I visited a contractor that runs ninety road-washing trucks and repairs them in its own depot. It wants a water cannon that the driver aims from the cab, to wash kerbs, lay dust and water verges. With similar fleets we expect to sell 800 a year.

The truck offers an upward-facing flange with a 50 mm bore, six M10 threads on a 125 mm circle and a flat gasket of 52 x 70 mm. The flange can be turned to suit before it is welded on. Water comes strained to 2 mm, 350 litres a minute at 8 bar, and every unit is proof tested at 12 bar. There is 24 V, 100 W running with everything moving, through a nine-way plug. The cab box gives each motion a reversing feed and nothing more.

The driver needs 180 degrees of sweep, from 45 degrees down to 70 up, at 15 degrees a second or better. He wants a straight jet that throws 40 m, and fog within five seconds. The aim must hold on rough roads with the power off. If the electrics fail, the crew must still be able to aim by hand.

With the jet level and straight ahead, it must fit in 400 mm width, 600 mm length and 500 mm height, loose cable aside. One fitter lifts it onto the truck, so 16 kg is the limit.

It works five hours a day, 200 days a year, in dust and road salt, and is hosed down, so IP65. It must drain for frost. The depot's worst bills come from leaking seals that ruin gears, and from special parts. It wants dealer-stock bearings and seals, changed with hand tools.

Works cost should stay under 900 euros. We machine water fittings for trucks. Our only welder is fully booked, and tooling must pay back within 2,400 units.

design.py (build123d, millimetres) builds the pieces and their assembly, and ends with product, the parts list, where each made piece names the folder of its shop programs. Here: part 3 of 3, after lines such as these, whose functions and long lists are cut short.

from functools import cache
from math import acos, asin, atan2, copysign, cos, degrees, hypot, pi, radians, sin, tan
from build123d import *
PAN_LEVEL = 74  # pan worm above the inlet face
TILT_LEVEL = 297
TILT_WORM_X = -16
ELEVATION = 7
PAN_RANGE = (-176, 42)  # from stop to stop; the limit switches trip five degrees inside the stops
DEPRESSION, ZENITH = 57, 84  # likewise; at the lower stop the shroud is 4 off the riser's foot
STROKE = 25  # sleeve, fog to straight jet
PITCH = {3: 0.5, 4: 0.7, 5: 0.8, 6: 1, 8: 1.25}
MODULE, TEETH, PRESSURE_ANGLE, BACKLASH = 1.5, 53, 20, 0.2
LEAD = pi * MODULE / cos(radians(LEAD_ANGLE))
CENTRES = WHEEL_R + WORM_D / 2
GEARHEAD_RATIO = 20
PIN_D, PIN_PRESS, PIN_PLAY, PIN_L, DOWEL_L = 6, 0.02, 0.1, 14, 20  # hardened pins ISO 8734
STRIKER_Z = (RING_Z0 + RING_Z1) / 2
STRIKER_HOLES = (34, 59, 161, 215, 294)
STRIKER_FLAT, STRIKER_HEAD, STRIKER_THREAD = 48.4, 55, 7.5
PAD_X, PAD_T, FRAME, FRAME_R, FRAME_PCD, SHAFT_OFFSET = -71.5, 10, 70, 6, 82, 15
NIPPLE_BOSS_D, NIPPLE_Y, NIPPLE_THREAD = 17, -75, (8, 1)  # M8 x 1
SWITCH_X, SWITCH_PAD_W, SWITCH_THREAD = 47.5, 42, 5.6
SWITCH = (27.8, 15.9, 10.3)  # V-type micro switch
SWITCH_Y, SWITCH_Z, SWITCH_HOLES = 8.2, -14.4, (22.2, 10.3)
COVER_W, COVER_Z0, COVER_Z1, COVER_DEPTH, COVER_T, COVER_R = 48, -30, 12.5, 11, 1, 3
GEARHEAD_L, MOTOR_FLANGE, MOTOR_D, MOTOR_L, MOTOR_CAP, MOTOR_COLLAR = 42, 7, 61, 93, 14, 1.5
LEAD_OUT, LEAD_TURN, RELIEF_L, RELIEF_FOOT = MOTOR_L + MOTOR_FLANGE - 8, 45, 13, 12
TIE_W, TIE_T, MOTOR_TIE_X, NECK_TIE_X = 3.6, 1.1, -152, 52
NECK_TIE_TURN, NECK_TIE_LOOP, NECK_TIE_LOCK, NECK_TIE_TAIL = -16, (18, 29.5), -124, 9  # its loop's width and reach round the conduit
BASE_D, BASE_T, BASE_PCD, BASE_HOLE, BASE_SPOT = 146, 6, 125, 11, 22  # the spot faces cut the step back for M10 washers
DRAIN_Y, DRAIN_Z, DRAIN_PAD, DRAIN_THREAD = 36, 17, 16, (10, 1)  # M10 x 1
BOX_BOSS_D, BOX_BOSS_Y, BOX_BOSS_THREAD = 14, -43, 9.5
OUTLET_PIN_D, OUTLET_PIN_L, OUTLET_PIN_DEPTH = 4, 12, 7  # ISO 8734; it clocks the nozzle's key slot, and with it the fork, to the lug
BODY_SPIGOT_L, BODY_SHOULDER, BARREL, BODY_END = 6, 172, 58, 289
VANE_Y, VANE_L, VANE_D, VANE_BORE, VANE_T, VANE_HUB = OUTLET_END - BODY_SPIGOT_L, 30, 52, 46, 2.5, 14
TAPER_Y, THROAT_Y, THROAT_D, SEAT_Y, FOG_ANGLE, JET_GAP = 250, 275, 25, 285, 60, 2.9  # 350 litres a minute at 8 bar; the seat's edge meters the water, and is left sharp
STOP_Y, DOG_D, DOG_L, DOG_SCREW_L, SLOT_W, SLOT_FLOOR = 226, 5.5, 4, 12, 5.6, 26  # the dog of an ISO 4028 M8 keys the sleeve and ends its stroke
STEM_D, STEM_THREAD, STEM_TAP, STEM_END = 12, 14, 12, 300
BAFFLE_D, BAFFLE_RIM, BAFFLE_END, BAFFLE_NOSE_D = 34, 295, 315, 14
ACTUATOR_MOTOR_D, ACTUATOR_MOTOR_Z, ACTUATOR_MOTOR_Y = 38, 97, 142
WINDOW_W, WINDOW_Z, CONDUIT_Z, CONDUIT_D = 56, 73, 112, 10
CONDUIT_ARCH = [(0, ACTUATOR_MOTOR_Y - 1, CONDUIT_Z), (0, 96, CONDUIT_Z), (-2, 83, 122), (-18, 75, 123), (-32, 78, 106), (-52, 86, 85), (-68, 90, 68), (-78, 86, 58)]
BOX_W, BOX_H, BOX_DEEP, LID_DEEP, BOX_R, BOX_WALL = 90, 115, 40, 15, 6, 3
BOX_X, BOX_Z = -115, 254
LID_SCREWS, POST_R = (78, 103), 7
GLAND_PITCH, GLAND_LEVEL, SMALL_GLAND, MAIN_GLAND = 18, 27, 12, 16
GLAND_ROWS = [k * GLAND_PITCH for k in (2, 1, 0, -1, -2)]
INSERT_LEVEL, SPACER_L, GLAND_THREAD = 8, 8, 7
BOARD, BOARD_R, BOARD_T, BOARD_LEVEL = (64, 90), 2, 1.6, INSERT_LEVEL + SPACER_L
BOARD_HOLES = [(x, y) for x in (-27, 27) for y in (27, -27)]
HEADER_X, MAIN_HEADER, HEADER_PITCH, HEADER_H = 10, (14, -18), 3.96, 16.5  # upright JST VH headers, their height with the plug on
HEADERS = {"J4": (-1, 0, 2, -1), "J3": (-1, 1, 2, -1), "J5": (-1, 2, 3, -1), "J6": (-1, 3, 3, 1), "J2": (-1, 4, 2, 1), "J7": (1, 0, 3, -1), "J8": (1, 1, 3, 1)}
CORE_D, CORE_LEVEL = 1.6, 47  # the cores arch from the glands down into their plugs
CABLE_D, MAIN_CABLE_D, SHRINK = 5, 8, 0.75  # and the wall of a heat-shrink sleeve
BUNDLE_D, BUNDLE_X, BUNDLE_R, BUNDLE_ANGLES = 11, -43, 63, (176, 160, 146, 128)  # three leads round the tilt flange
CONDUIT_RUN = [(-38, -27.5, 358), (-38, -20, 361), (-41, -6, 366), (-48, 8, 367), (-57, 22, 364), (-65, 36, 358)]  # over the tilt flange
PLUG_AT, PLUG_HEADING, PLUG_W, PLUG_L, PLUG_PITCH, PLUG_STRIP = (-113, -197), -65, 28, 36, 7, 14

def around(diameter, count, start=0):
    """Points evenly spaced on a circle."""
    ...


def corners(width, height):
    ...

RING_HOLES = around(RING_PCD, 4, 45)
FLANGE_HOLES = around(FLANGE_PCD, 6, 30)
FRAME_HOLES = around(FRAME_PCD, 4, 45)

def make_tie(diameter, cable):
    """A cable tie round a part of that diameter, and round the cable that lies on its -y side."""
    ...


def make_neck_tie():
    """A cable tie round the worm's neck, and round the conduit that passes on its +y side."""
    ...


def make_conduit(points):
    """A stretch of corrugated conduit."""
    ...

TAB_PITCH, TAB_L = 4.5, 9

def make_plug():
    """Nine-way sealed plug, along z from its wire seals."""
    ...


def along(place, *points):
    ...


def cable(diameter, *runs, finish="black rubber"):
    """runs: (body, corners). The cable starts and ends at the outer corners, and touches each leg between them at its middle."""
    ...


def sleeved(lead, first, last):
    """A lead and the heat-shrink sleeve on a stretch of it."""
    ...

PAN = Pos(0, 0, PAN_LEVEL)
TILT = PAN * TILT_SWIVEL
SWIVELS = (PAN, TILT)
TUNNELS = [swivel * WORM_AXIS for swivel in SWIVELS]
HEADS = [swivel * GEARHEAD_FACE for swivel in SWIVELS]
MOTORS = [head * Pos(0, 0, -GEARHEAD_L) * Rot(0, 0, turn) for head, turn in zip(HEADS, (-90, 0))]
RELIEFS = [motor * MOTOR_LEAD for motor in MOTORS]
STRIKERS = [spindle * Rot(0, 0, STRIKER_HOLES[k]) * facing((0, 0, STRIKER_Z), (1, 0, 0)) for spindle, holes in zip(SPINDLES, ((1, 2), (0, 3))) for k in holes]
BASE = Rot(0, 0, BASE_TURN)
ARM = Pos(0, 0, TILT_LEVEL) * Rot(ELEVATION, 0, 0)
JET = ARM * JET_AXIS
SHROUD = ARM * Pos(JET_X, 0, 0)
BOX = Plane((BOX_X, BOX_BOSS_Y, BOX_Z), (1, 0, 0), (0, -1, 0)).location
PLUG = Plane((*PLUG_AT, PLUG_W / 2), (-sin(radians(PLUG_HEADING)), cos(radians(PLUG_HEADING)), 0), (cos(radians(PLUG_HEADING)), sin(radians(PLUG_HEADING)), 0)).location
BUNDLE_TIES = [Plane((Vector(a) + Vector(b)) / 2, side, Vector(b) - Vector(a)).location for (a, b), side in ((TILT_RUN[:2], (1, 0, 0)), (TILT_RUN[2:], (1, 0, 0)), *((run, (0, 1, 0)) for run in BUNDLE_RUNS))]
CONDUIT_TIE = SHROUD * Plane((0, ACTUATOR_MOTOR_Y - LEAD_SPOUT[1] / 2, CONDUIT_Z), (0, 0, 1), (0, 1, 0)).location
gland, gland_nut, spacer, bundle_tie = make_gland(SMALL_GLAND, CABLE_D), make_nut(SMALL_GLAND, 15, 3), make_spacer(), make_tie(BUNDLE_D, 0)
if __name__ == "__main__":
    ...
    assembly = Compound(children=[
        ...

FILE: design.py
        TUNNELS[1] * Pos(0, 0, NECK_TIE_X) * Rot(0, 0, NECK_TIE_TURN) * make_neck_tie(),  # Neck tie-1
        *[at * Rot(0, 0, turn) * bundle_tie for at, turn in zip(BUNDLE_TIES, (20, 20, 180, 180))],  # Bundle tie
        CONDUIT_TIE * make_tie(CONDUIT_D, 0),  # Conduit tie-1

        SHROUD * make_conduit(CONDUIT_ARCH),  # Conduit arch-1
        Pos(0, 0, 0) * make_conduit(CONDUIT_RUN),  # Conduit run-1
        PLUG * make_plug(),  # Plug-1
    ])

    def copies(*names, of=(1,)):
        return [f"{name}-{k}" for name in names for k in of]

    def share(name, count, swivel):
        """The copies of a piece that belong to swivel 1 (pan) or 2 (tilt)."""
        return copies(name, of=range((swivel - 1) * count + 1, swivel * count + 1))

    def thread(male, size, pitch, start, end):
        return {"male": male, "d": size, "pitch": pitch, "from": list(start), "to": list(end)}

    def made(name, material, finish, **more):
        return {"folder": name, "material": material, "finish": finish, **more}

    def bought(name, material, finish, grams=None, **more):
        return {"bought": name, "material": material, "finish": finish, **({"grams": grams} if grams else {}), **more}

    def stainless(name):
        return bought(name, "stainless steel 304", "stainless steel")

    def put(names, way, travel, **more):
        return {"put": [names] if isinstance(names, str) else names, "from": [round(v, 5) for v in way], "travel": travel, **more}

    def way(place, x, y, z):
        return (place * Pos(x, y, z)).position - place.position

    def stop_pins(n):
        return copies("Stop pin", of=(1,) if n == 1 else (2, 3))

    def on_spindle(n):
        return copies("Spindle", "Spindle dowel", "Face ring", "Key", "Worm wheel", "Wheel clip", "Main bearing inner", "Nose bearing inner", of=(n,)) + stop_pins(n) + [
            c for name, count in (("Spindle washer", 4), ("Spindle screw", 4), ("Striker", 2), ("Striker nut", 2)) for c in share(name, count, n)]

    def on_housing(n):
        return (copies("Worm housing", "Flange dowel", "Relief valve", "Main bearing outer", "Nose bearing outer", "Dust ring", "Far bearing outer", "Near bearing outer", "Lip seal", "Bearing ring", "Grease nipple", "Gearhead", "Motor", "Strain relief", "Switch cover", of=(n,))
                + [c for name, count in (("Water ring", 2), ("Motor screw", 4), ("Motor nut", 4), ("Limit switch", 2), ("Switch lever", 2), ("Switch screw", 4), ("Flange washer", 6), ("Flange screw", 6)) for c in share(name, count, n)]
                + share("Motor washer", 4, n) + share("Motor washer", 4, n + 2))

    def on_worm(n):
        return copies("Worm", "Far bearing inner", "Near bearing inner", "Knob", "Knob ring", "Knob washer", "Knob clip", "Yellow plug", "Gearhead shaft", of=(n,))

    def bench_steps(n):
        at, one = SWIVELS[n - 1], lambda *names: copies(*names, of=(n,))
        return [{"group": f"spindle {n}", "steps": [{"put": one("Spindle")}, put(stop_pins(n), way(at, 0, 0, 1), 15), put(one("Spindle dowel"), way(at, 0, 0, -1), 15)]},
                {"group": f"knob {n}", "steps": [{"put": one("Knob")}, put(one("Knob ring"), way(at, -1, 0, 0), 10)]}]

    def swivel_steps(n):
        at, one = SWIVELS[n - 1], lambda *names: copies(*names, of=(n,))
        up, knob_end = way(at, 0, 0, 1), way(at, 1, 0, 0)
        strikers = [step for k in (2 * n - 1, 2 * n) for step in (put(f"Striker nut-{k}", way(STRIKERS[k - 1], 0, 0, 1), 15), put(f"Striker-{k}", way(STRIKERS[k - 1], 0, 0, 1), 20))]
        return [{"put": one("Worm housing")}, put(one("Flange dowel"), up, 15), put(one("Lip seal"), -knob_end, 120), put(one("Far bearing inner", "Far bearing outer"), -knob_end, 115),
                put(one("Main bearing inner", "Main bearing outer"), up, 75), put(one("Dust ring"), -up, 15), put(f"@spindle {n}", -up, 80),
                put(one("Key"), up, 65), put(one("Worm wheel"), up, 65), put(one("Wheel clip"), up, 45),
                put(one("Worm"), -knob_end, 140, lead=LEAD, at=list(TUNNELS[n - 1].position)),
                put(one("Near bearing inner", "Near bearing outer"), -knob_end, 25), put(one("Bearing ring"), -knob_end, 15),
                put(f"@knob {n}", knob_end, 25), *(put(one(name), knob_end, 25) for name in ("Knob washer", "Knob clip", "Yellow plug")),
                put(one("Grease nipple"), way(at, 0, -1, 0), 15), put(one("Relief valve"), -knob_end, 15),
                put(share("Limit switch", 2, n) + share("Switch lever", 2, n), knob_end, 30), put(one("Switch cover"), knob_end, 30), put(share("Switch screw", 4, n), knob_end, 30), *strikers,
                put(one("Face ring"), -up, 10)]

    def gearmotor_steps(n):
        at, one = SWIVELS[n - 1], lambda *names: copies(*names, of=(n,))
        shaft = way(at, 1, 0, 0)
        return [{"group": f"motor {n}", "steps": [{"put": one("Motor", "Armature")}, put(one("Gearhead pinion"), shaft, 15), put(one("Strain relief"), way(RELIEFS[n - 1], 0, 0, 1), 15)]},
                put(one("Gearhead", "Gearhead shaft"), -shaft, 40), put(f"@motor {n}", -shaft, 30),
                *(put(name, way(HEADS[n - 1], copysign(1, x), 0, 0), 80) for name, (x, y) in zip(share("Motor washer", 4, n + 2) + share("Motor nut", 4, n), 2 * FRAME_HOLES)),
                put(share("Motor washer", 4, n), -shaft, 10), put(share("Motor screw", 4, n), -shaft, 75)]

    def sideways(names, places, moves):
        """Washers and screws that stand under a pipe: each is brought in from the side, then down onto its seat."""
        return [{"put": [name], "path": [list(move) for move in moves(*place)]} for name, place in zip(names, places)]

    def flange_steps(n):
        at = SWIVELS[n - 1]
        return [step for name, lift in (("Flange washer", 3), ("Flange screw", 20.4)) for step in sideways(share(name, 6, n), FLANGE_HOLES, lambda x, y: (way(at, 0, 0, lift), way(at, 0, 2 * y, 0)))]

    def mouth_steps(n):
        down = way(SWIVELS[n - 1], 0, 0, -1)
        return [*(put(ring, down, 30) for ring in share("Water ring", 2, n)[::-1]), put(copies("Nose bearing inner", "Nose bearing outer", of=(n,)), down, 20)]

    RIGHT, LEFT, ABOVE, BELOW, REAR = Vector(1, 0, 0), Vector(-1, 0, 0), Vector(0, 0, 1), Vector(0, 0, -1), Vector(0, -1, 0)
    AHEAD, OVER = way(ARM, 0, 1, 0), way(ARM, 0, 0, 1)
    JACKET_X, JACKET_Y, PLUG_TOP = BOX_W / 2 - GLAND_THREAD - 1, GLAND_THREAD + 1 - BOX_H / 2, BOARD_LEVEL + BOARD_T + HEADER_H
    COLOURS = [f"{colour} plastic" for colour in ("red", "yellow", "blue", "orange", "brown", "green", "white")]

    def from_left_gland(row, lane):
        """Out through a left gland, round the box's corner and back behind it at height lane."""
        y, lane_y = GLAND_ROWS[row], BOX_BOSS_Y + 5.5
        start, turn = along(BOX, (-JACKET_X, y, GLAND_LEVEL), (-BOX_W / 2 - 16, y, GLAND_LEVEL))
        a, b = Vector(turn), Vector(turn[0], lane_y, lane)
        r, side = (b - a).length / 2, (b - a).normalized()
        loop = [(a + b) / 2 + (LEFT * sin(t) - side * cos(t)) * (r / cos(pi / 8)) for t in (pi / 8, 3 * pi / 8, 5 * pi / 8, 7 * pi / 8)]
        return [start, (a.X + r * tan(pi / 8), a.Y, a.Z), *loop, (b.X + r * tan(pi / 8), lane_y, lane), (BOX_X - 30, lane_y, lane), (BOX_X - 5, lane_y, lane)]

    def from_right_gland(row):
        return along(BOX, *((x, GLAND_ROWS[row], GLAND_LEVEL) for x in (JACKET_X, BOX_W / 2 + 2)))

    def cores(jacket, inward, header, ways, across):
        """From the end of a jacket in the box, in an arch down into the plug on a header, whose ways count along across."""
        start, inward = Vector(*jacket, GLAND_LEVEL), Vector(inward)
        across, arches = Vector(across), []
        for k, (a, b) in enumerate(sorted(around(4.4 if ways > 3 else 2, ways, 10))):
            core, top = start + across * a + ABOVE * b, Vector(*header, CORE_LEVEL) + across * HEADER_PITCH * (k - (ways - 1) / 2)
            arches.append(cable(CORE_D, ("head", along(BOX, core, core + inward * 6, top - inward * 13, top, (top.X, top.Y, PLUG_TOP))), finish=COLOURS[k]))
        return arches

    def through_ties(lead, *ties):
        x, y = around(BUNDLE_D - CABLE_D - 0.2, 3)[lead]
        return [p for tie in ties for p in along(BUNDLE_TIES[tie], (x, y, -9), (x, y, 9))]

    def into_switch(swivel, side):
        return along(swivel, (SWITCH_X + 11.5, side * SWITCH_Y, 20.5), (SWITCH_X + 7.5, side * SWITCH_Y, COVER_Z1 + 1))

    def switch_cores(swivel, side):
        """From the end of a lead's jacket to the three tabs of its switch."""
        tab = SWITCH_Z + SWITCH[0] / 2 + TAB_L
        return [cable(CORE_D, ("head", along(swivel, (SWITCH_X + 7.5, side * SWITCH_Y + k * CORE_D, COVER_Z1 + 1), (SWITCH_X + SWITCH[2] / 2, side * SWITCH_Y + k * TAB_PITCH, tab))), finish=colour)
                for k, colour in zip((side, -side, 0), COLOURS)]

    def into_motor(n):
        return along(RELIEFS[n], (0, 0, RELIEF_L + 6), (0, 0, RELIEF_L - 6), (0, 0, -5))

    UNDER_MOTOR = PAN_LEVEL + SHAFT_OFFSET - (MOTOR_D + CABLE_D) / 2 - 0.3
    PLUG_WAYS = [(i * PLUG_PITCH, j * PLUG_PITCH) for j in (1, 0, -1) for i in (-1, 0, 1)]
    COIL_AT, COIL_R = (-57, -137), 60
    coil = [(COIL_AT[0] + r * 1.08 * cos(radians(a)), COIL_AT[1] + r * 0.95 * sin(radians(a)), z) for a, r, z in
            ((240 + 30 * k, COIL_R + 3 - 0.4 * k, MAIN_CABLE_D / 2 + 0.2 + 0.75 * max(k - 1, 0)) for k in range(22))]

    TILT_RANGE = (-DEPRESSION - ELEVATION, ZENITH - ELEVATION)
    GEARBOX, DC_MOTOR = "70 mm spur gearbox 20:1", "permanent-magnet DC motor 24 V 30 W 3000 rpm, IP65"
    ACTUATOR = "linear actuator 24 V 12 W 300 N, stroke 30, with adjustable end switches, IP65"
    MICRO_SWITCH = "sealed changeover micro switch V-type, 10 A, IP67, with spring-leaf lever formed to order: trips at 2.4 +-1.2 mm, 8 mm total travel"
    ENCLOSURE = "ABS junction box 115 x 90 x 55 IP65 with lid, holes to order"
    PAINT, METALLIC, GREY, NICKEL = "#e3e6e8 paint", "#aaa697 paint", "#c4bfb9 plastic", "nickel"
    BEARINGS = {"Main": ("6812 open 60x78x10", 104), "Nose": ("6811 open 55x72x9", 83), "Far": ("6001-2RS 12x28x8", 22), "Near": ("6003-2RS 17x35x10", 39)}

    product = {
        "name": "Electric water cannon for a sprinkler truck",
        "yearly": 800,
        "pieces": {
            "Base": made("base", "stainless steel 304", "stainless steel"),
            "Spindle": made("spindle", "stainless steel 304", "stainless steel",
                            threads=[thread(False, 5, PITCH[5], *along(Rot(0, 0, a), (STRIKER_FLAT, 0, STRIKER_Z), (STRIKER_FLAT - STRIKER_THREAD, 0, STRIKER_Z))) for a in STRIKER_HOLES]),
            "Worm housing": made("worm_housing", "aluminium A356", PAINT),
            "Riser": made("riser", "aluminium A356", PAINT),
            "Return bend": made("return_bend", "aluminium A356", PAINT),
            "Worm wheel": made("worm_wheel", "phosphor bronze", "bronze"),
            "Worm": made("worm", "case-hardening steel 16MnCr5", "blackened steel"),
            "Bearing ring": made("bearing_ring", "aluminium 6061-T6", "aluminium"),
            "Knob": made("knob", "aluminium 6061-T6", PAINT),
            "Switch cover": made("switch_cover", "stainless steel 304", "stainless steel"),
            "Nozzle body": made("nozzle_body", "aluminium 6061-T6", "aluminium"),
            "Vane ring": made("vane_ring", "stainless steel 304", "stainless steel", threads=[thread(False, 8, PITCH[8], (0, 0, VANE_L), (0, 0, 0))]),
            "Stem": made("stem", "stainless steel 303", "stainless steel", threads=[thread(True, 8, PITCH[8], (0, 0, -STEM_THREAD), (0, 0, -2.5))]),
            "Baffle": made("baffle", "stainless steel 303", "stainless steel"),
            "Sleeve": made("sleeve", "aluminium 6061-T6", "aluminium"),
            "Fork": made("fork", "aluminium 6061-T6", "aluminium"),
            "Shroud right": made("shroud_right", "ASA", "#e6eae8 plastic"),
            "Shroud left": made("shroud_left", "ASA", "#e6eae8 plastic"),
            "Terminal board": made("terminal_board", "FR4", "green plastic"),
            "Gearhead": bought(GEARBOX, "aluminium A380", METALLIC, 400),
            "Gearhead shaft": bought(GEARBOX, "steel C45", "steel", 75),
            "Gearhead pinion": bought(GEARBOX, "steel C45", "steel", 6),
            "Motor": bought(DC_MOTOR, "mild steel S235", METALLIC, 650),
            "Armature": bought(DC_MOTOR, "copper", "copper", 370),
            "Strain relief": bought("ribbed strain relief for 5 mm cable", "rubber EPDM", "black rubber", 2),
            "Actuator": bought(ACTUATOR, "aluminium A380", "dark grey paint", 520),
            "Actuator rod": bought(ACTUATOR, "stainless steel 304", "stainless steel", 60),
            "Limit switch": bought(MICRO_SWITCH, "PBT-GF30", "dark grey plastic", 7),
            "Switch lever": bought(MICRO_SWITCH, "stainless spring steel 301", "stainless steel", 0.5, flexible=True),  # it swings on a hinge until its plunger is home, and flexes from there on; neither is drawn
            **{f"{place} bearing {ring}": bought(f"stainless ball bearing {name}", "stainless steel 420", "steel", grams * part) for place, (name, grams) in BEARINGS.items() for ring, part in (("inner", 0.35), ("outer", 0.65))},
            "Wheel clip": bought("stainless circlip DIN 471 60x2", "stainless spring steel 301", "stainless steel", 13, flexible=True),
            "Knob clip": bought("stainless circlip DIN 471 8x0.8", "stainless spring steel 301", "stainless steel", 0.2, flexible=True),
            **{name: bought(f"hardened stainless dowel pin ISO 8734 {PIN_D}x{length}", "stainless steel 420", "steel", 0.22 * length)
               for name, length in (("Stop pin", PIN_L), ("Flange dowel", PIN_L), ("Spindle dowel", DOWEL_L))},
            "Nozzle dowel": bought(f"hardened stainless dowel pin ISO 8734 {OUTLET_PIN_D}x{OUTLET_PIN_L}", "stainless steel 420", "steel", 1.2),
            "Guide ring": bought("split guide ring 58x61.1x4", "acetal (POM)", "white plastic", 1.6, flexible=True),
            "Stop screw": bought("stainless set screw with dog point ISO 4028 M8x12", "stainless steel 304", "stainless steel", 3.2, threads=[thread(True, 8, PITCH[8], (0, 0, DOG_SCREW_L), (0, 0, DOG_L + 1))]),
            "Relief valve": bought("grease relief valve M6, opens at 0.2 bar", "stainless steel 303", NICKEL, 3, threads=[thread(True, 6, PITCH[6], (0, 0, 0), (0, 0, -5.5))]),
            "Key": stainless("parallel key DIN 6885-3 A 8x5x18"),
            "Lip seal": bought("shaft seal DIN 3760 12x22x5", "rubber NBR", "black rubber", 2),
            **{name: bought(f"ORING {size}", "rubber NBR", "black rubber") for name, size in (("Face ring", "55x2"), ("Dust ring", "64x2"), ("Water ring", "55x2.5"), ("Nozzle ring", "58x2"), ("Sleeve ring", "58x2"), ("Knob ring", "13.5x1.5"))},
            "Grease nipple": bought("grease nipple DIN 71412 A M8x1", "stainless steel 303", NICKEL, 5, threads=[thread(True, *NIPPLE_THREAD, (0, 0, 0), (0, 0, -5.5))]),
            "Drain valve": bought("needle drain valve M10x1 with seal", "stainless steel 303", "stainless steel", 14, threads=[thread(True, *DRAIN_THREAD, (0, 0, 0), (0, 0, -8))]),
            "Yellow plug": bought("push-in dust plug for a 20 mm bore", "HDPE", "#f0d820 plastic", 2),
            "Junction box": bought(ENCLOSURE, "ABS", GREY, 95, threads=[*(thread(False, 4, PITCH[4], (x, y, BOX_DEEP), (x, y, BOX_DEEP - 12)) for x, y in corners(*LID_SCREWS)),
                                                                      *(thread(False, 3, PITCH[3], (x, y, INSERT_LEVEL), (x, y, INSERT_LEVEL - 6)) for x, y in BOARD_HOLES)]),
            "Lid": bought("ABS lid for junction box 115 x 90", "ABS", GREY, 50),
            "Lid gasket": bought("lid gasket for junction box 115 x 90", "silicone", "white rubber", 1),
            "Gland": bought("brass cable gland M12x1.5 IP68", "brass C360", NICKEL, 12, threads=[thread(True, SMALL_GLAND, 1.5, (0, 0, 0), (0, 0, -7))]),
            "Main gland": bought("brass cable gland M16x1.5 IP68", "brass C360", NICKEL, 19, threads=[thread(True, MAIN_GLAND, 1.5, (0, 0, 0), (0, 0, -7))]),
            "Gland nut": bought("gland lock nut M12x1.5", "brass C360", NICKEL, 2, threads=[thread(False, SMALL_GLAND, 1.5, (0, 0, 0), (0, 0, 3))]),
            "Main gland nut": bought("gland lock nut M16x1.5", "brass C360", NICKEL, 3, threads=[thread(False, MAIN_GLAND, 1.5, (0, 0, 0), (0, 0, 3))]),
            "Spacer": bought("hexagon spacer M3x8 male-female", "brass C360", NICKEL, 2, threads=[thread(True, 3, PITCH[3], (0, 0, 0), (0, 0, -5)), thread(False, 3, PITCH[3], (0, 0, SPACER_L), (0, 0, SPACER_L - 6))]),
            "Motor tie": bought("cable tie 3.6 x 300", "PA6", "black plastic", 1, flexible=True),
            "Neck tie": bought("cable tie 3.6 x 150", "PA6", "black plastic", 0.5, flexible=True),
            **{name: bought("cable tie 3.6 x 100", "PA6", "black plastic", 0.3, flexible=True) for name in ("Bundle tie", "Conduit tie")},
            **{f"Conduit {stretch}": bought("corrugated conduit 10 x 7", "PA6", "black plastic", grams, flexible=True) for stretch, grams in (("arch", 3), ("run", 1.5))},
            "Plug": bought("sealed keyed vehicle plug, 9 ways, 10 A", "PA6", "#f1e9e0 plastic", 22),
            "Knob washer": stainless("ISO7089 M8"),
            "Box washer": stainless("bonded sealing washer M5 with EPDM lip"),
            **{f"{place} washer": stainless(f"lock washer DIN 7980 M{size}") for place, size in (("Spindle", 8), ("Flange", 6), ("Motor", 5), ("Nozzle", 5))},
            # Machine screws without a lock washer or lock nut have a nylon patch, and the stem has threadlocker; neither is drawn
            **{name: stainless(size) for name, size in {
                "Spindle screw": "ISO4762 M8x25", "Flange screw": "ISO4762 M6x20", "Baffle screw": "ISO4762 M6x25", "Motor screw": "ISO4762 M5x70", "Nozzle screw": "ISO4762 M5x20",
                "Pivot screw": "ISO7380 M6x40", "Fork screw": "ISO7380 M5x12", "Box screw": "ISO7380 M5x12", "Striker": "ISO4017 M5x12",
                "Shroud screw": "ISO7045 M5x16", "Lid screw": "ISO7045 M4x20", "Switch screw": "ISO7045 M3x16", "Board screw": "ISO7045 M3x6", "Hump screw": "TAPPING 3.9x13",
                "Motor nut": "ISO4032 M5", "Striker nut": "ISO4035 M5", "Pivot nut": "ISO7040 M6"}.items()},
        },
        "bodies": {
            "base": copies("Base", "Drain valve", "Plug") + on_spindle(1),
            "head": (on_housing(1) + on_housing(2) + copies("Riser", "Junction box", "Main gland", "Main gland nut", "Terminal board", "Lid gasket", "Lid", "Motor tie", "Neck tie", "Conduit run")
                     + copies("Box washer", "Box screw", of=(1, 2, 3)) + copies("Gland", "Gland nut", of=range(1, 8)) + copies("Spacer", "Board screw", "Lid screw", "Bundle tie", of=range(1, 5))),
            "barrel": (on_spindle(2) + copies("Return bend", "Nozzle dowel", "Nozzle ring", "Nozzle body", "Vane ring", "Stem", "Baffle", "Baffle screw", "Actuator rod", "Pivot screw", "Pivot nut")
                       + copies("Nozzle washer", "Nozzle screw", of=range(1, 5))),
            "sleeve": (copies("Sleeve", "Stop screw", "Fork", "Actuator", "Shroud right", "Shroud left", "Conduit arch", "Conduit tie") + copies("Sleeve ring", "Guide ring", "Fork screw", "Hump screw", of=(1, 2))
                       + copies("Shroud screw", of=range(1, 5)) + ["Grease nipple-3", "Relief valve-3", "Pivot screw-2", "Pivot nut-2"]),
            "pan worm": on_worm(1), "tilt worm": on_worm(2), "pan rotor": copies("Armature", "Gearhead pinion"), "tilt rotor": copies("Armature", "Gearhead pinion", of=(2,)),
        },
        # Liquid gasket on the flange and the pad of each worm housing keeps the grease in; it is not drawn
        "joins": [
            *([f"{a}-{n}", f"{b}-{n}", "press"] for n in (1, 2) for a, b in (("Far bearing outer", "Worm housing"), ("Near bearing inner", "Worm"), ("Lip seal", "Worm housing"),
                                                                      ("Main bearing outer", "Worm housing"), ("Worm wheel", "Spindle"), ("Spindle dowel", "Spindle"), ("Flange dowel", "Worm housing"))),
            *([pin, f"Spindle-{n}", "press"] for n in (1, 2) for pin in stop_pins(n)),
            *([f"Gearhead pinion-{n}", f"Armature-{n}", "press"] for n in (1, 2)),
            *([f"Nose bearing outer-{n}", "Riser-1", "press"] for n in (1, 2)), *([f"{a}-{n}", f"{b}-{n}", "snap"] for n in (1, 2) for a, b in (("Strain relief", "Motor"), ("Yellow plug", "Knob"))),
            ["Nozzle dowel-1", "Return bend-1", "press"], ["Vane ring-1", "Nozzle body-1", "press"], ["Motor tie-1", "Motor-1", "tie"], ["Neck tie-1", "Worm housing-2", "tie"], ["Neck tie-1", "Conduit run-1", "tie"],
            ["Conduit arch-1", "Actuator-1", "press"], ["Conduit tie-1", "Conduit arch-1", "tie"],
        ],
        "joints": [
            {"name": "pan", "type": "hinge", "on": "base", "moves": "head", "at": [0, 0, PAN_LEVEL], "axis": [0, 0, 1], "range": list(PAN_RANGE)},
            {"name": "tilt", "type": "hinge", "on": "head", "moves": "barrel", "at": [TILT_WORM_X, 0, TILT_LEVEL], "axis": [1, 0, 0], "range": list(TILT_RANGE)},
            {"name": "pattern", "type": "slide", "on": "barrel", "moves": "sleeve", "at": list((JET * Pos(0, 0, STOP_Y)).position), "axis": list(AHEAD), "range": [0, STROKE]},
            *({"name": f"{axis} {part}", "type": "hinge", "on": "head", "moves": f"{axis} {part}", "at": list(places[n].position), "axis": list(way(places[n], 0, 0, 1))}
              for n, axis in enumerate(("pan", "tilt")) for part, places in (("worm", TUNNELS), ("rotor", MOTORS))),
        ],
        # A striker moves its lever 0.95 mm a degree, and the switch trips 5 degrees before the stop. A late switch (1.3 degrees) and the motor's run-down (1.4) leave 2.3 to spare.
        # At the stop the lever is pushed 7.4 mm and has 1.3 left; its leaf bears 660 MPa at most. The actuator's end switches are set just short of the sleeve's stops.
        "stops": [*({"joint": "pan", "at": end, "between": ["Stop pin-1", "Worm housing-1"]} for end in PAN_RANGE),
                  *({"joint": "tilt", "at": end, "between": [pin, "Worm housing-2"]} for end, pin in zip(TILT_RANGE, ("Stop pin-3", "Stop pin-2"))),
                  *({"joint": "pattern", "at": end, "between": ["Stop screw-1", "Nozzle body-1"]} for end in (0, STROKE))],
        "couples": [couple for n, axis in ((1, "pan"), (2, "tilt")) for couple in (
            {"follows": f"{axis} worm", "drive": axis, "ratio": TEETH, "between": [f"Worm-{n}", f"Worm wheel-{n}"]},
            {"follows": f"{axis} rotor", "drive": f"{axis} worm", "ratio": GEARHEAD_RATIO, "between": [f"Gearhead pinion-{n}", f"Gearhead shaft-{n}"], "unit": True})],
        # 0.095 N m at the motor, through the gearhead (73 %) and the self-locking worm (40 %)
        "drives": [{"joint": "pan", "by": ["Motor-1", "Armature-1"], "rated": 29, "peak": 58, "speed": 17},
                   {"joint": "tilt", "by": ["Motor-2", "Armature-2"], "rated": 29, "peak": 58, "speed": 17},
                   {"joint": "pattern", "by": ["Actuator-1", "Actuator rod-1"], "rated": 300, "peak": 450, "speed": 6}],
        "tools": [{"on": "Baffle-1", "at": list((JET * Pos(0, 0, BAFFLE_RIM)).position), "payload_kg": 2}],
        "bends": [[f"Switch lever-{lever}", f"Striker-{bolt}"] for lever, bolt in ((1, 1), (2, 2), (3, 4), (4, 3))],
        # Supply: 24 V from the truck through the cab's 10 A fuse, master stop switch and three H-bridges limited to 4 A, on the plug; 4 A rated, 9 A peak.
        # Main cable 7 x 0.5: cores 1-2 pan, 3-4 nozzle, 5-6 tilt, 7 spare, to J1 of the terminal board. Every lead ends in a keyed JST VH plug, 10 A.
        # Pan motor, 1.8 A, 4 A peak: F1, J2, lowest left gland. Its two changeover limit switches are on J5 and J6, one in each of its wires.
        # Tilt motor, 1.8 A, 4 A peak: F2, J3, second left gland. Its limit switches are on J7 and J8, right glands.
        # Both motors are pinned alike: plus on way 1 (red) turns the worm clockwise, seen from its knob, which pans right toward J5's switch and tilts down toward J7's.
        # All four switches are pinned alike: way 1 (red) normally closed, 2 (yellow) common, 3 (blue) normally open.
        # A limit switch cuts its motor off and shorts it through a diode, which stops the axis within 1.4 degrees whatever the cab does; another diode lets it back away.
        # Nozzle actuator, 0.5 A: F3, J4, top left gland and the conduit; its end switches are its own. No brakes or encoders: the worms hold the aim.
        # The glue-lined sleeves that seal the cores on the switches' tabs are left out
        "cables": [
            cable(CABLE_D, ("head", from_left_gland(4, 222) + [(-95, -37.5, 222), (-72, -38, 216), (-54, -40, 196), (-46, -44, 160), (-42, -58, 125), (-39, -72, 96), (-39, -74, 72), (-46, -68, 52), (-68, -58, 48), (-100, -50, 49), (-128, -CENTRES, 51),
                                                              (MOTOR_TIE_X + 10, -CENTRES, UNDER_MOTOR), (MOTOR_TIE_X - 10, -CENTRES, UNDER_MOTOR), (-173, -60, 55), (-171, -76, 53), (-175, -91, 47), (-190, -97, 46), (-202, -91, 50)] + into_motor(0))),
            cable(CABLE_D, ("head", from_left_gland(1, 256) + [(-100, -37, 254), (-82, -31, 243), (-56, -31, 233)] + through_ties(1, 3, 2) + [(34, -47, 146), (32, -58, 128), (18, -73, 112)] + into_motor(1))),
            *sleeved(cable(CABLE_D, ("head", from_left_gland(2, 246) + [(-100, -36, 244), (-82, -26, 237), (-54, -24, 231)] + through_ties(2, 3, 2) + [(42, -34, 139), (61, -21, 117), (62, -SWITCH_Y - 2, 104)] + into_switch(PAN, -1))), -4, -2),
            *sleeved(cable(CABLE_D, ("head", from_left_gland(3, 234) + [(-100, -37, 233), (-82, -32, 229), (-57, -28, 225)] + through_ties(0, 3, 2) + [(43, -28, 140), (60, -8, 119), (62, SWITCH_Y - 3, 104)] + into_switch(PAN, 1))), -4, -2),
            # The tilt switches' leads never move, and turn up at two diameters' radius for want of room beside the tunnel.
            cable(CABLE_D, ("head", from_right_gland(0) + [(-39, -70, 290)] + through_ties(0, 0, 1)[1:] + [(-42, -20, 351.5), (-46, -2, 356)] + into_switch(TILT, -1))),
            cable(CABLE_D, ("head", from_right_gland(1) + [(-43, -70, 272)] + through_ties(2, 0, 1) + [(-48, -20, 355), (-53, 2, 356), (-52, 22, 351)] + into_switch(TILT, 1))),
            cable(CABLE_D, ("head", from_left_gland(0, 266) + [(-95, -37.5, 265), (-74, -37, 262), (-56, -51, 264), (-47, -60, 280)] + through_ties(1, 0, 1) + [(-38, -30, 357)] + CONDUIT_RUN[1:])),
            # The nozzle lead's conduit is one length. Its loop beside the riser hangs free as the slack for the tilt, and is drawn smooth
            cable(CONDUIT_D, ("head", [CONDUIT_RUN[-1], (-72, 47, 353), (-83, 61, 347)]), ("sleeve", [(-80, 74, 356), *along(SHROUD, CONDUIT_ARCH[-1])])),
            cable(CABLE_D, ("sleeve", along(SHROUD, *CONDUIT_ARCH[:0:-1], (0, ACTUATOR_MOTOR_Y, CONDUIT_Z)))),
            # The main cable hangs free under its gland and lies loose beside the base; its coil is the slack for the pan
            *sleeved(cable(MAIN_CABLE_D, ("head", along(BOX, *((0, y, GLAND_LEVEL) for y in (JACKET_Y, -BOX_H / 2 - 6, -BOX_H / 2 - 28))) + [(-118, -92, 140), (-131, -104, 104)]),
                           ("base", [(-144, -110, 72), (-152, -124, 40), (-147, -146, 10), (-127, -176, 4.2), *coil, (-118, -148, 26), (-126, -170, 18), *along(PLUG, (0, 0, -PLUG_STRIP))])), -4, None),
            *(cable(CORE_D, ("base", along(PLUG, (x / 4, y / 4, -PLUG_STRIP), (x, y, -4), (x, y, 0))), finish=colour) for (x, y), colour in zip(PLUG_WAYS, COLOURS)),
            *(core for swivel in SWIVELS for side in (1, -1) for core in switch_cores(swivel, side)),
            *cores((0, JACKET_Y), (0, 1), MAIN_HEADER, 7, (1, 0)),
            *(core for side, row, ways, count in HEADERS.values() for core in cores((side * JACKET_X, GLAND_ROWS[row]), (-side, 0), (side * HEADER_X, GLAND_ROWS[row]), ways, (0, count))),
        ],
        "order": [
            *bench_steps(1), *bench_steps(2), {"group": "pan swivel", "steps": swivel_steps(1)}, {"group": "tilt swivel", "steps": swivel_steps(2)},
            {"group": "riser", "steps": [{"put": ["Riser-1"]}, *mouth_steps(1), *mouth_steps(2)]},
            {"group": "bend", "steps": [{"put": ["Return bend-1"]}, put("Nozzle dowel-1", AHEAD, 15)]},
            {"group": "nozzle", "steps": [{"put": ["Nozzle body-1"]}, put("Vane ring-1", -AHEAD, 60), put("Stem-1", AHEAD, 125), put("Baffle-1", AHEAD, 30), put("Baffle screw-1", AHEAD, 30), put("Nozzle ring-1", -AHEAD, 15)]},
            {"group": "sleeve", "steps": [{"put": ["Sleeve-1"]}, put("Guide ring-1", -AHEAD, 20), put("Guide ring-2", AHEAD, 50), put("Sleeve ring-1", -AHEAD, 15), put("Sleeve ring-2", AHEAD, 45),
                                          put("Grease nipple-3", RIGHT, 15), put("Relief valve-3", -OVER, 15), put("Fork-1", OVER, 15), put(copies("Fork screw", of=(1, 2)), OVER, 45)]},
            {"put": ["Base-1"]}, put("Drain valve-1", way(BASE, 0, 1, 0), 15), put("@pan swivel", ABOVE, 20), put(share("Spindle washer", 4, 1), BELOW, 25), put(share("Spindle screw", 4, 1), BELOW, 45),
            put("@riser", ABOVE, 40), *flange_steps(1), put("@tilt swivel", RIGHT, 40), *flange_steps(2), *gearmotor_steps(1), *gearmotor_steps(2),
            put("@bend", RIGHT, 30), *sideways(share("Spindle washer", 4, 2), RING_HOLES, lambda y, z: (RIGHT * 3, OVER * 2 * z)),
            *sideways(share("Spindle screw", 4, 2), RING_HOLES, lambda y, z: (RIGHT * 24.4, RIGHT + way(ARM, 0, y, z).normalized() * 0.5, OVER * 2 * z)),
            put("@nozzle", AHEAD, 30), put(copies("Nozzle washer", of=range(1, 5)), AHEAD, 30), put(copies("Nozzle screw", of=range(1, 5)), AHEAD, 30), put("@sleeve", AHEAD, 140), put("Stop screw-1", -OVER, 20),
            put(["Actuator-1", "Actuator rod-1"], OVER, 40), put(copies("Pivot screw", of=(1, 2)), RIGHT, 45), put(copies("Pivot nut", of=(1, 2)), LEFT, 20),
            {"put": ["Conduit arch-1"], "in_place": "threaded"}, {"put": ["Conduit tie-1"], "in_place": "tied"},
            put("Shroud right-1", RIGHT, 55), put("Shroud left-1", LEFT, 75), put(share("Shroud screw", 2, 1), RIGHT, 25), put(share("Shroud screw", 2, 2) + copies("Hump screw", of=(1, 2)), LEFT, 75),
            put("Junction box-1", REAR, 60), put(copies("Box washer", of=(1, 2, 3)), REAR, 50), put(copies("Box screw", of=(1, 2, 3)), REAR, 60),
            put(copies("Gland", of=range(1, 6)), LEFT, 12), put(copies("Gland", of=(6, 7)), RIGHT, 10), put("Main gland-1", BELOW, 12),
            put(copies("Gland nut", of=range(1, 6)), RIGHT, 10), put(copies("Gland nut", of=(6, 7)), LEFT, 10), put("Main gland nut-1", ABOVE, 10),
            put(copies("Spacer", of=range(1, 5)), REAR, 45), put("Terminal board-1", REAR, 30), put(copies("Board screw", of=range(1, 5)), REAR, 30),
            put("Lid gasket-1", REAR, 10), put("Lid-1", REAR, 20), put(copies("Lid screw", of=range(1, 5)), REAR, 30),
            {"put": ["Conduit run-1"], "in_place": "threaded"}, {"put": ["Motor tie-1", "Neck tie-1", *copies("Bundle tie", of=range(1, 5))], "in_place": "tied"}, put("Plug-1", ABOVE, 20),
        ],
        "show": [{"move": {"tilt": 35, "pattern": STROKE}, "seconds": 1.2}, {"move": {"pan": -110}, "seconds": 1.8}, {"move": {"tilt": -35, "pattern": 0}, "seconds": 1.2},
                 {"move": {"pan": 25}, "seconds": 1.8}, {"move": {"pan": 0, "tilt": 0}, "seconds": 0.8}],
        "stands": False, "mounted": ["Base-1"],
        "spec": {"grams": 13500,
                 "volts": 24, "watts": 100, "ip": 65, "mates": [["Base-1", f"PCD {BASE_PCD}"]],
                 "loads": [{"on": "Nozzle body-1", "newtons": 235, "way": list(-AHEAD), "at": list((JET * Pos(0, 0, THROAT_Y)).position)}, {"in": "Riser-1", "bar": 12}],
                 # The waterway up to the nozzle's throat, and on through the ring gap round the baffle
                 "flows": [{"of": "water", "bar": 8, "in": [0, 0, 3], "out": list((JET * Pos(STEM_D, 0, TAPER_Y)).position), "bore": 12},
                           {"of": "water", "bar": 8, "in": [0, 0, 3], "out": list((JET * Pos(BAFFLE_D / 2 + 3, 0, BODY_END + 2)).position), "bore": 2}]},
    }
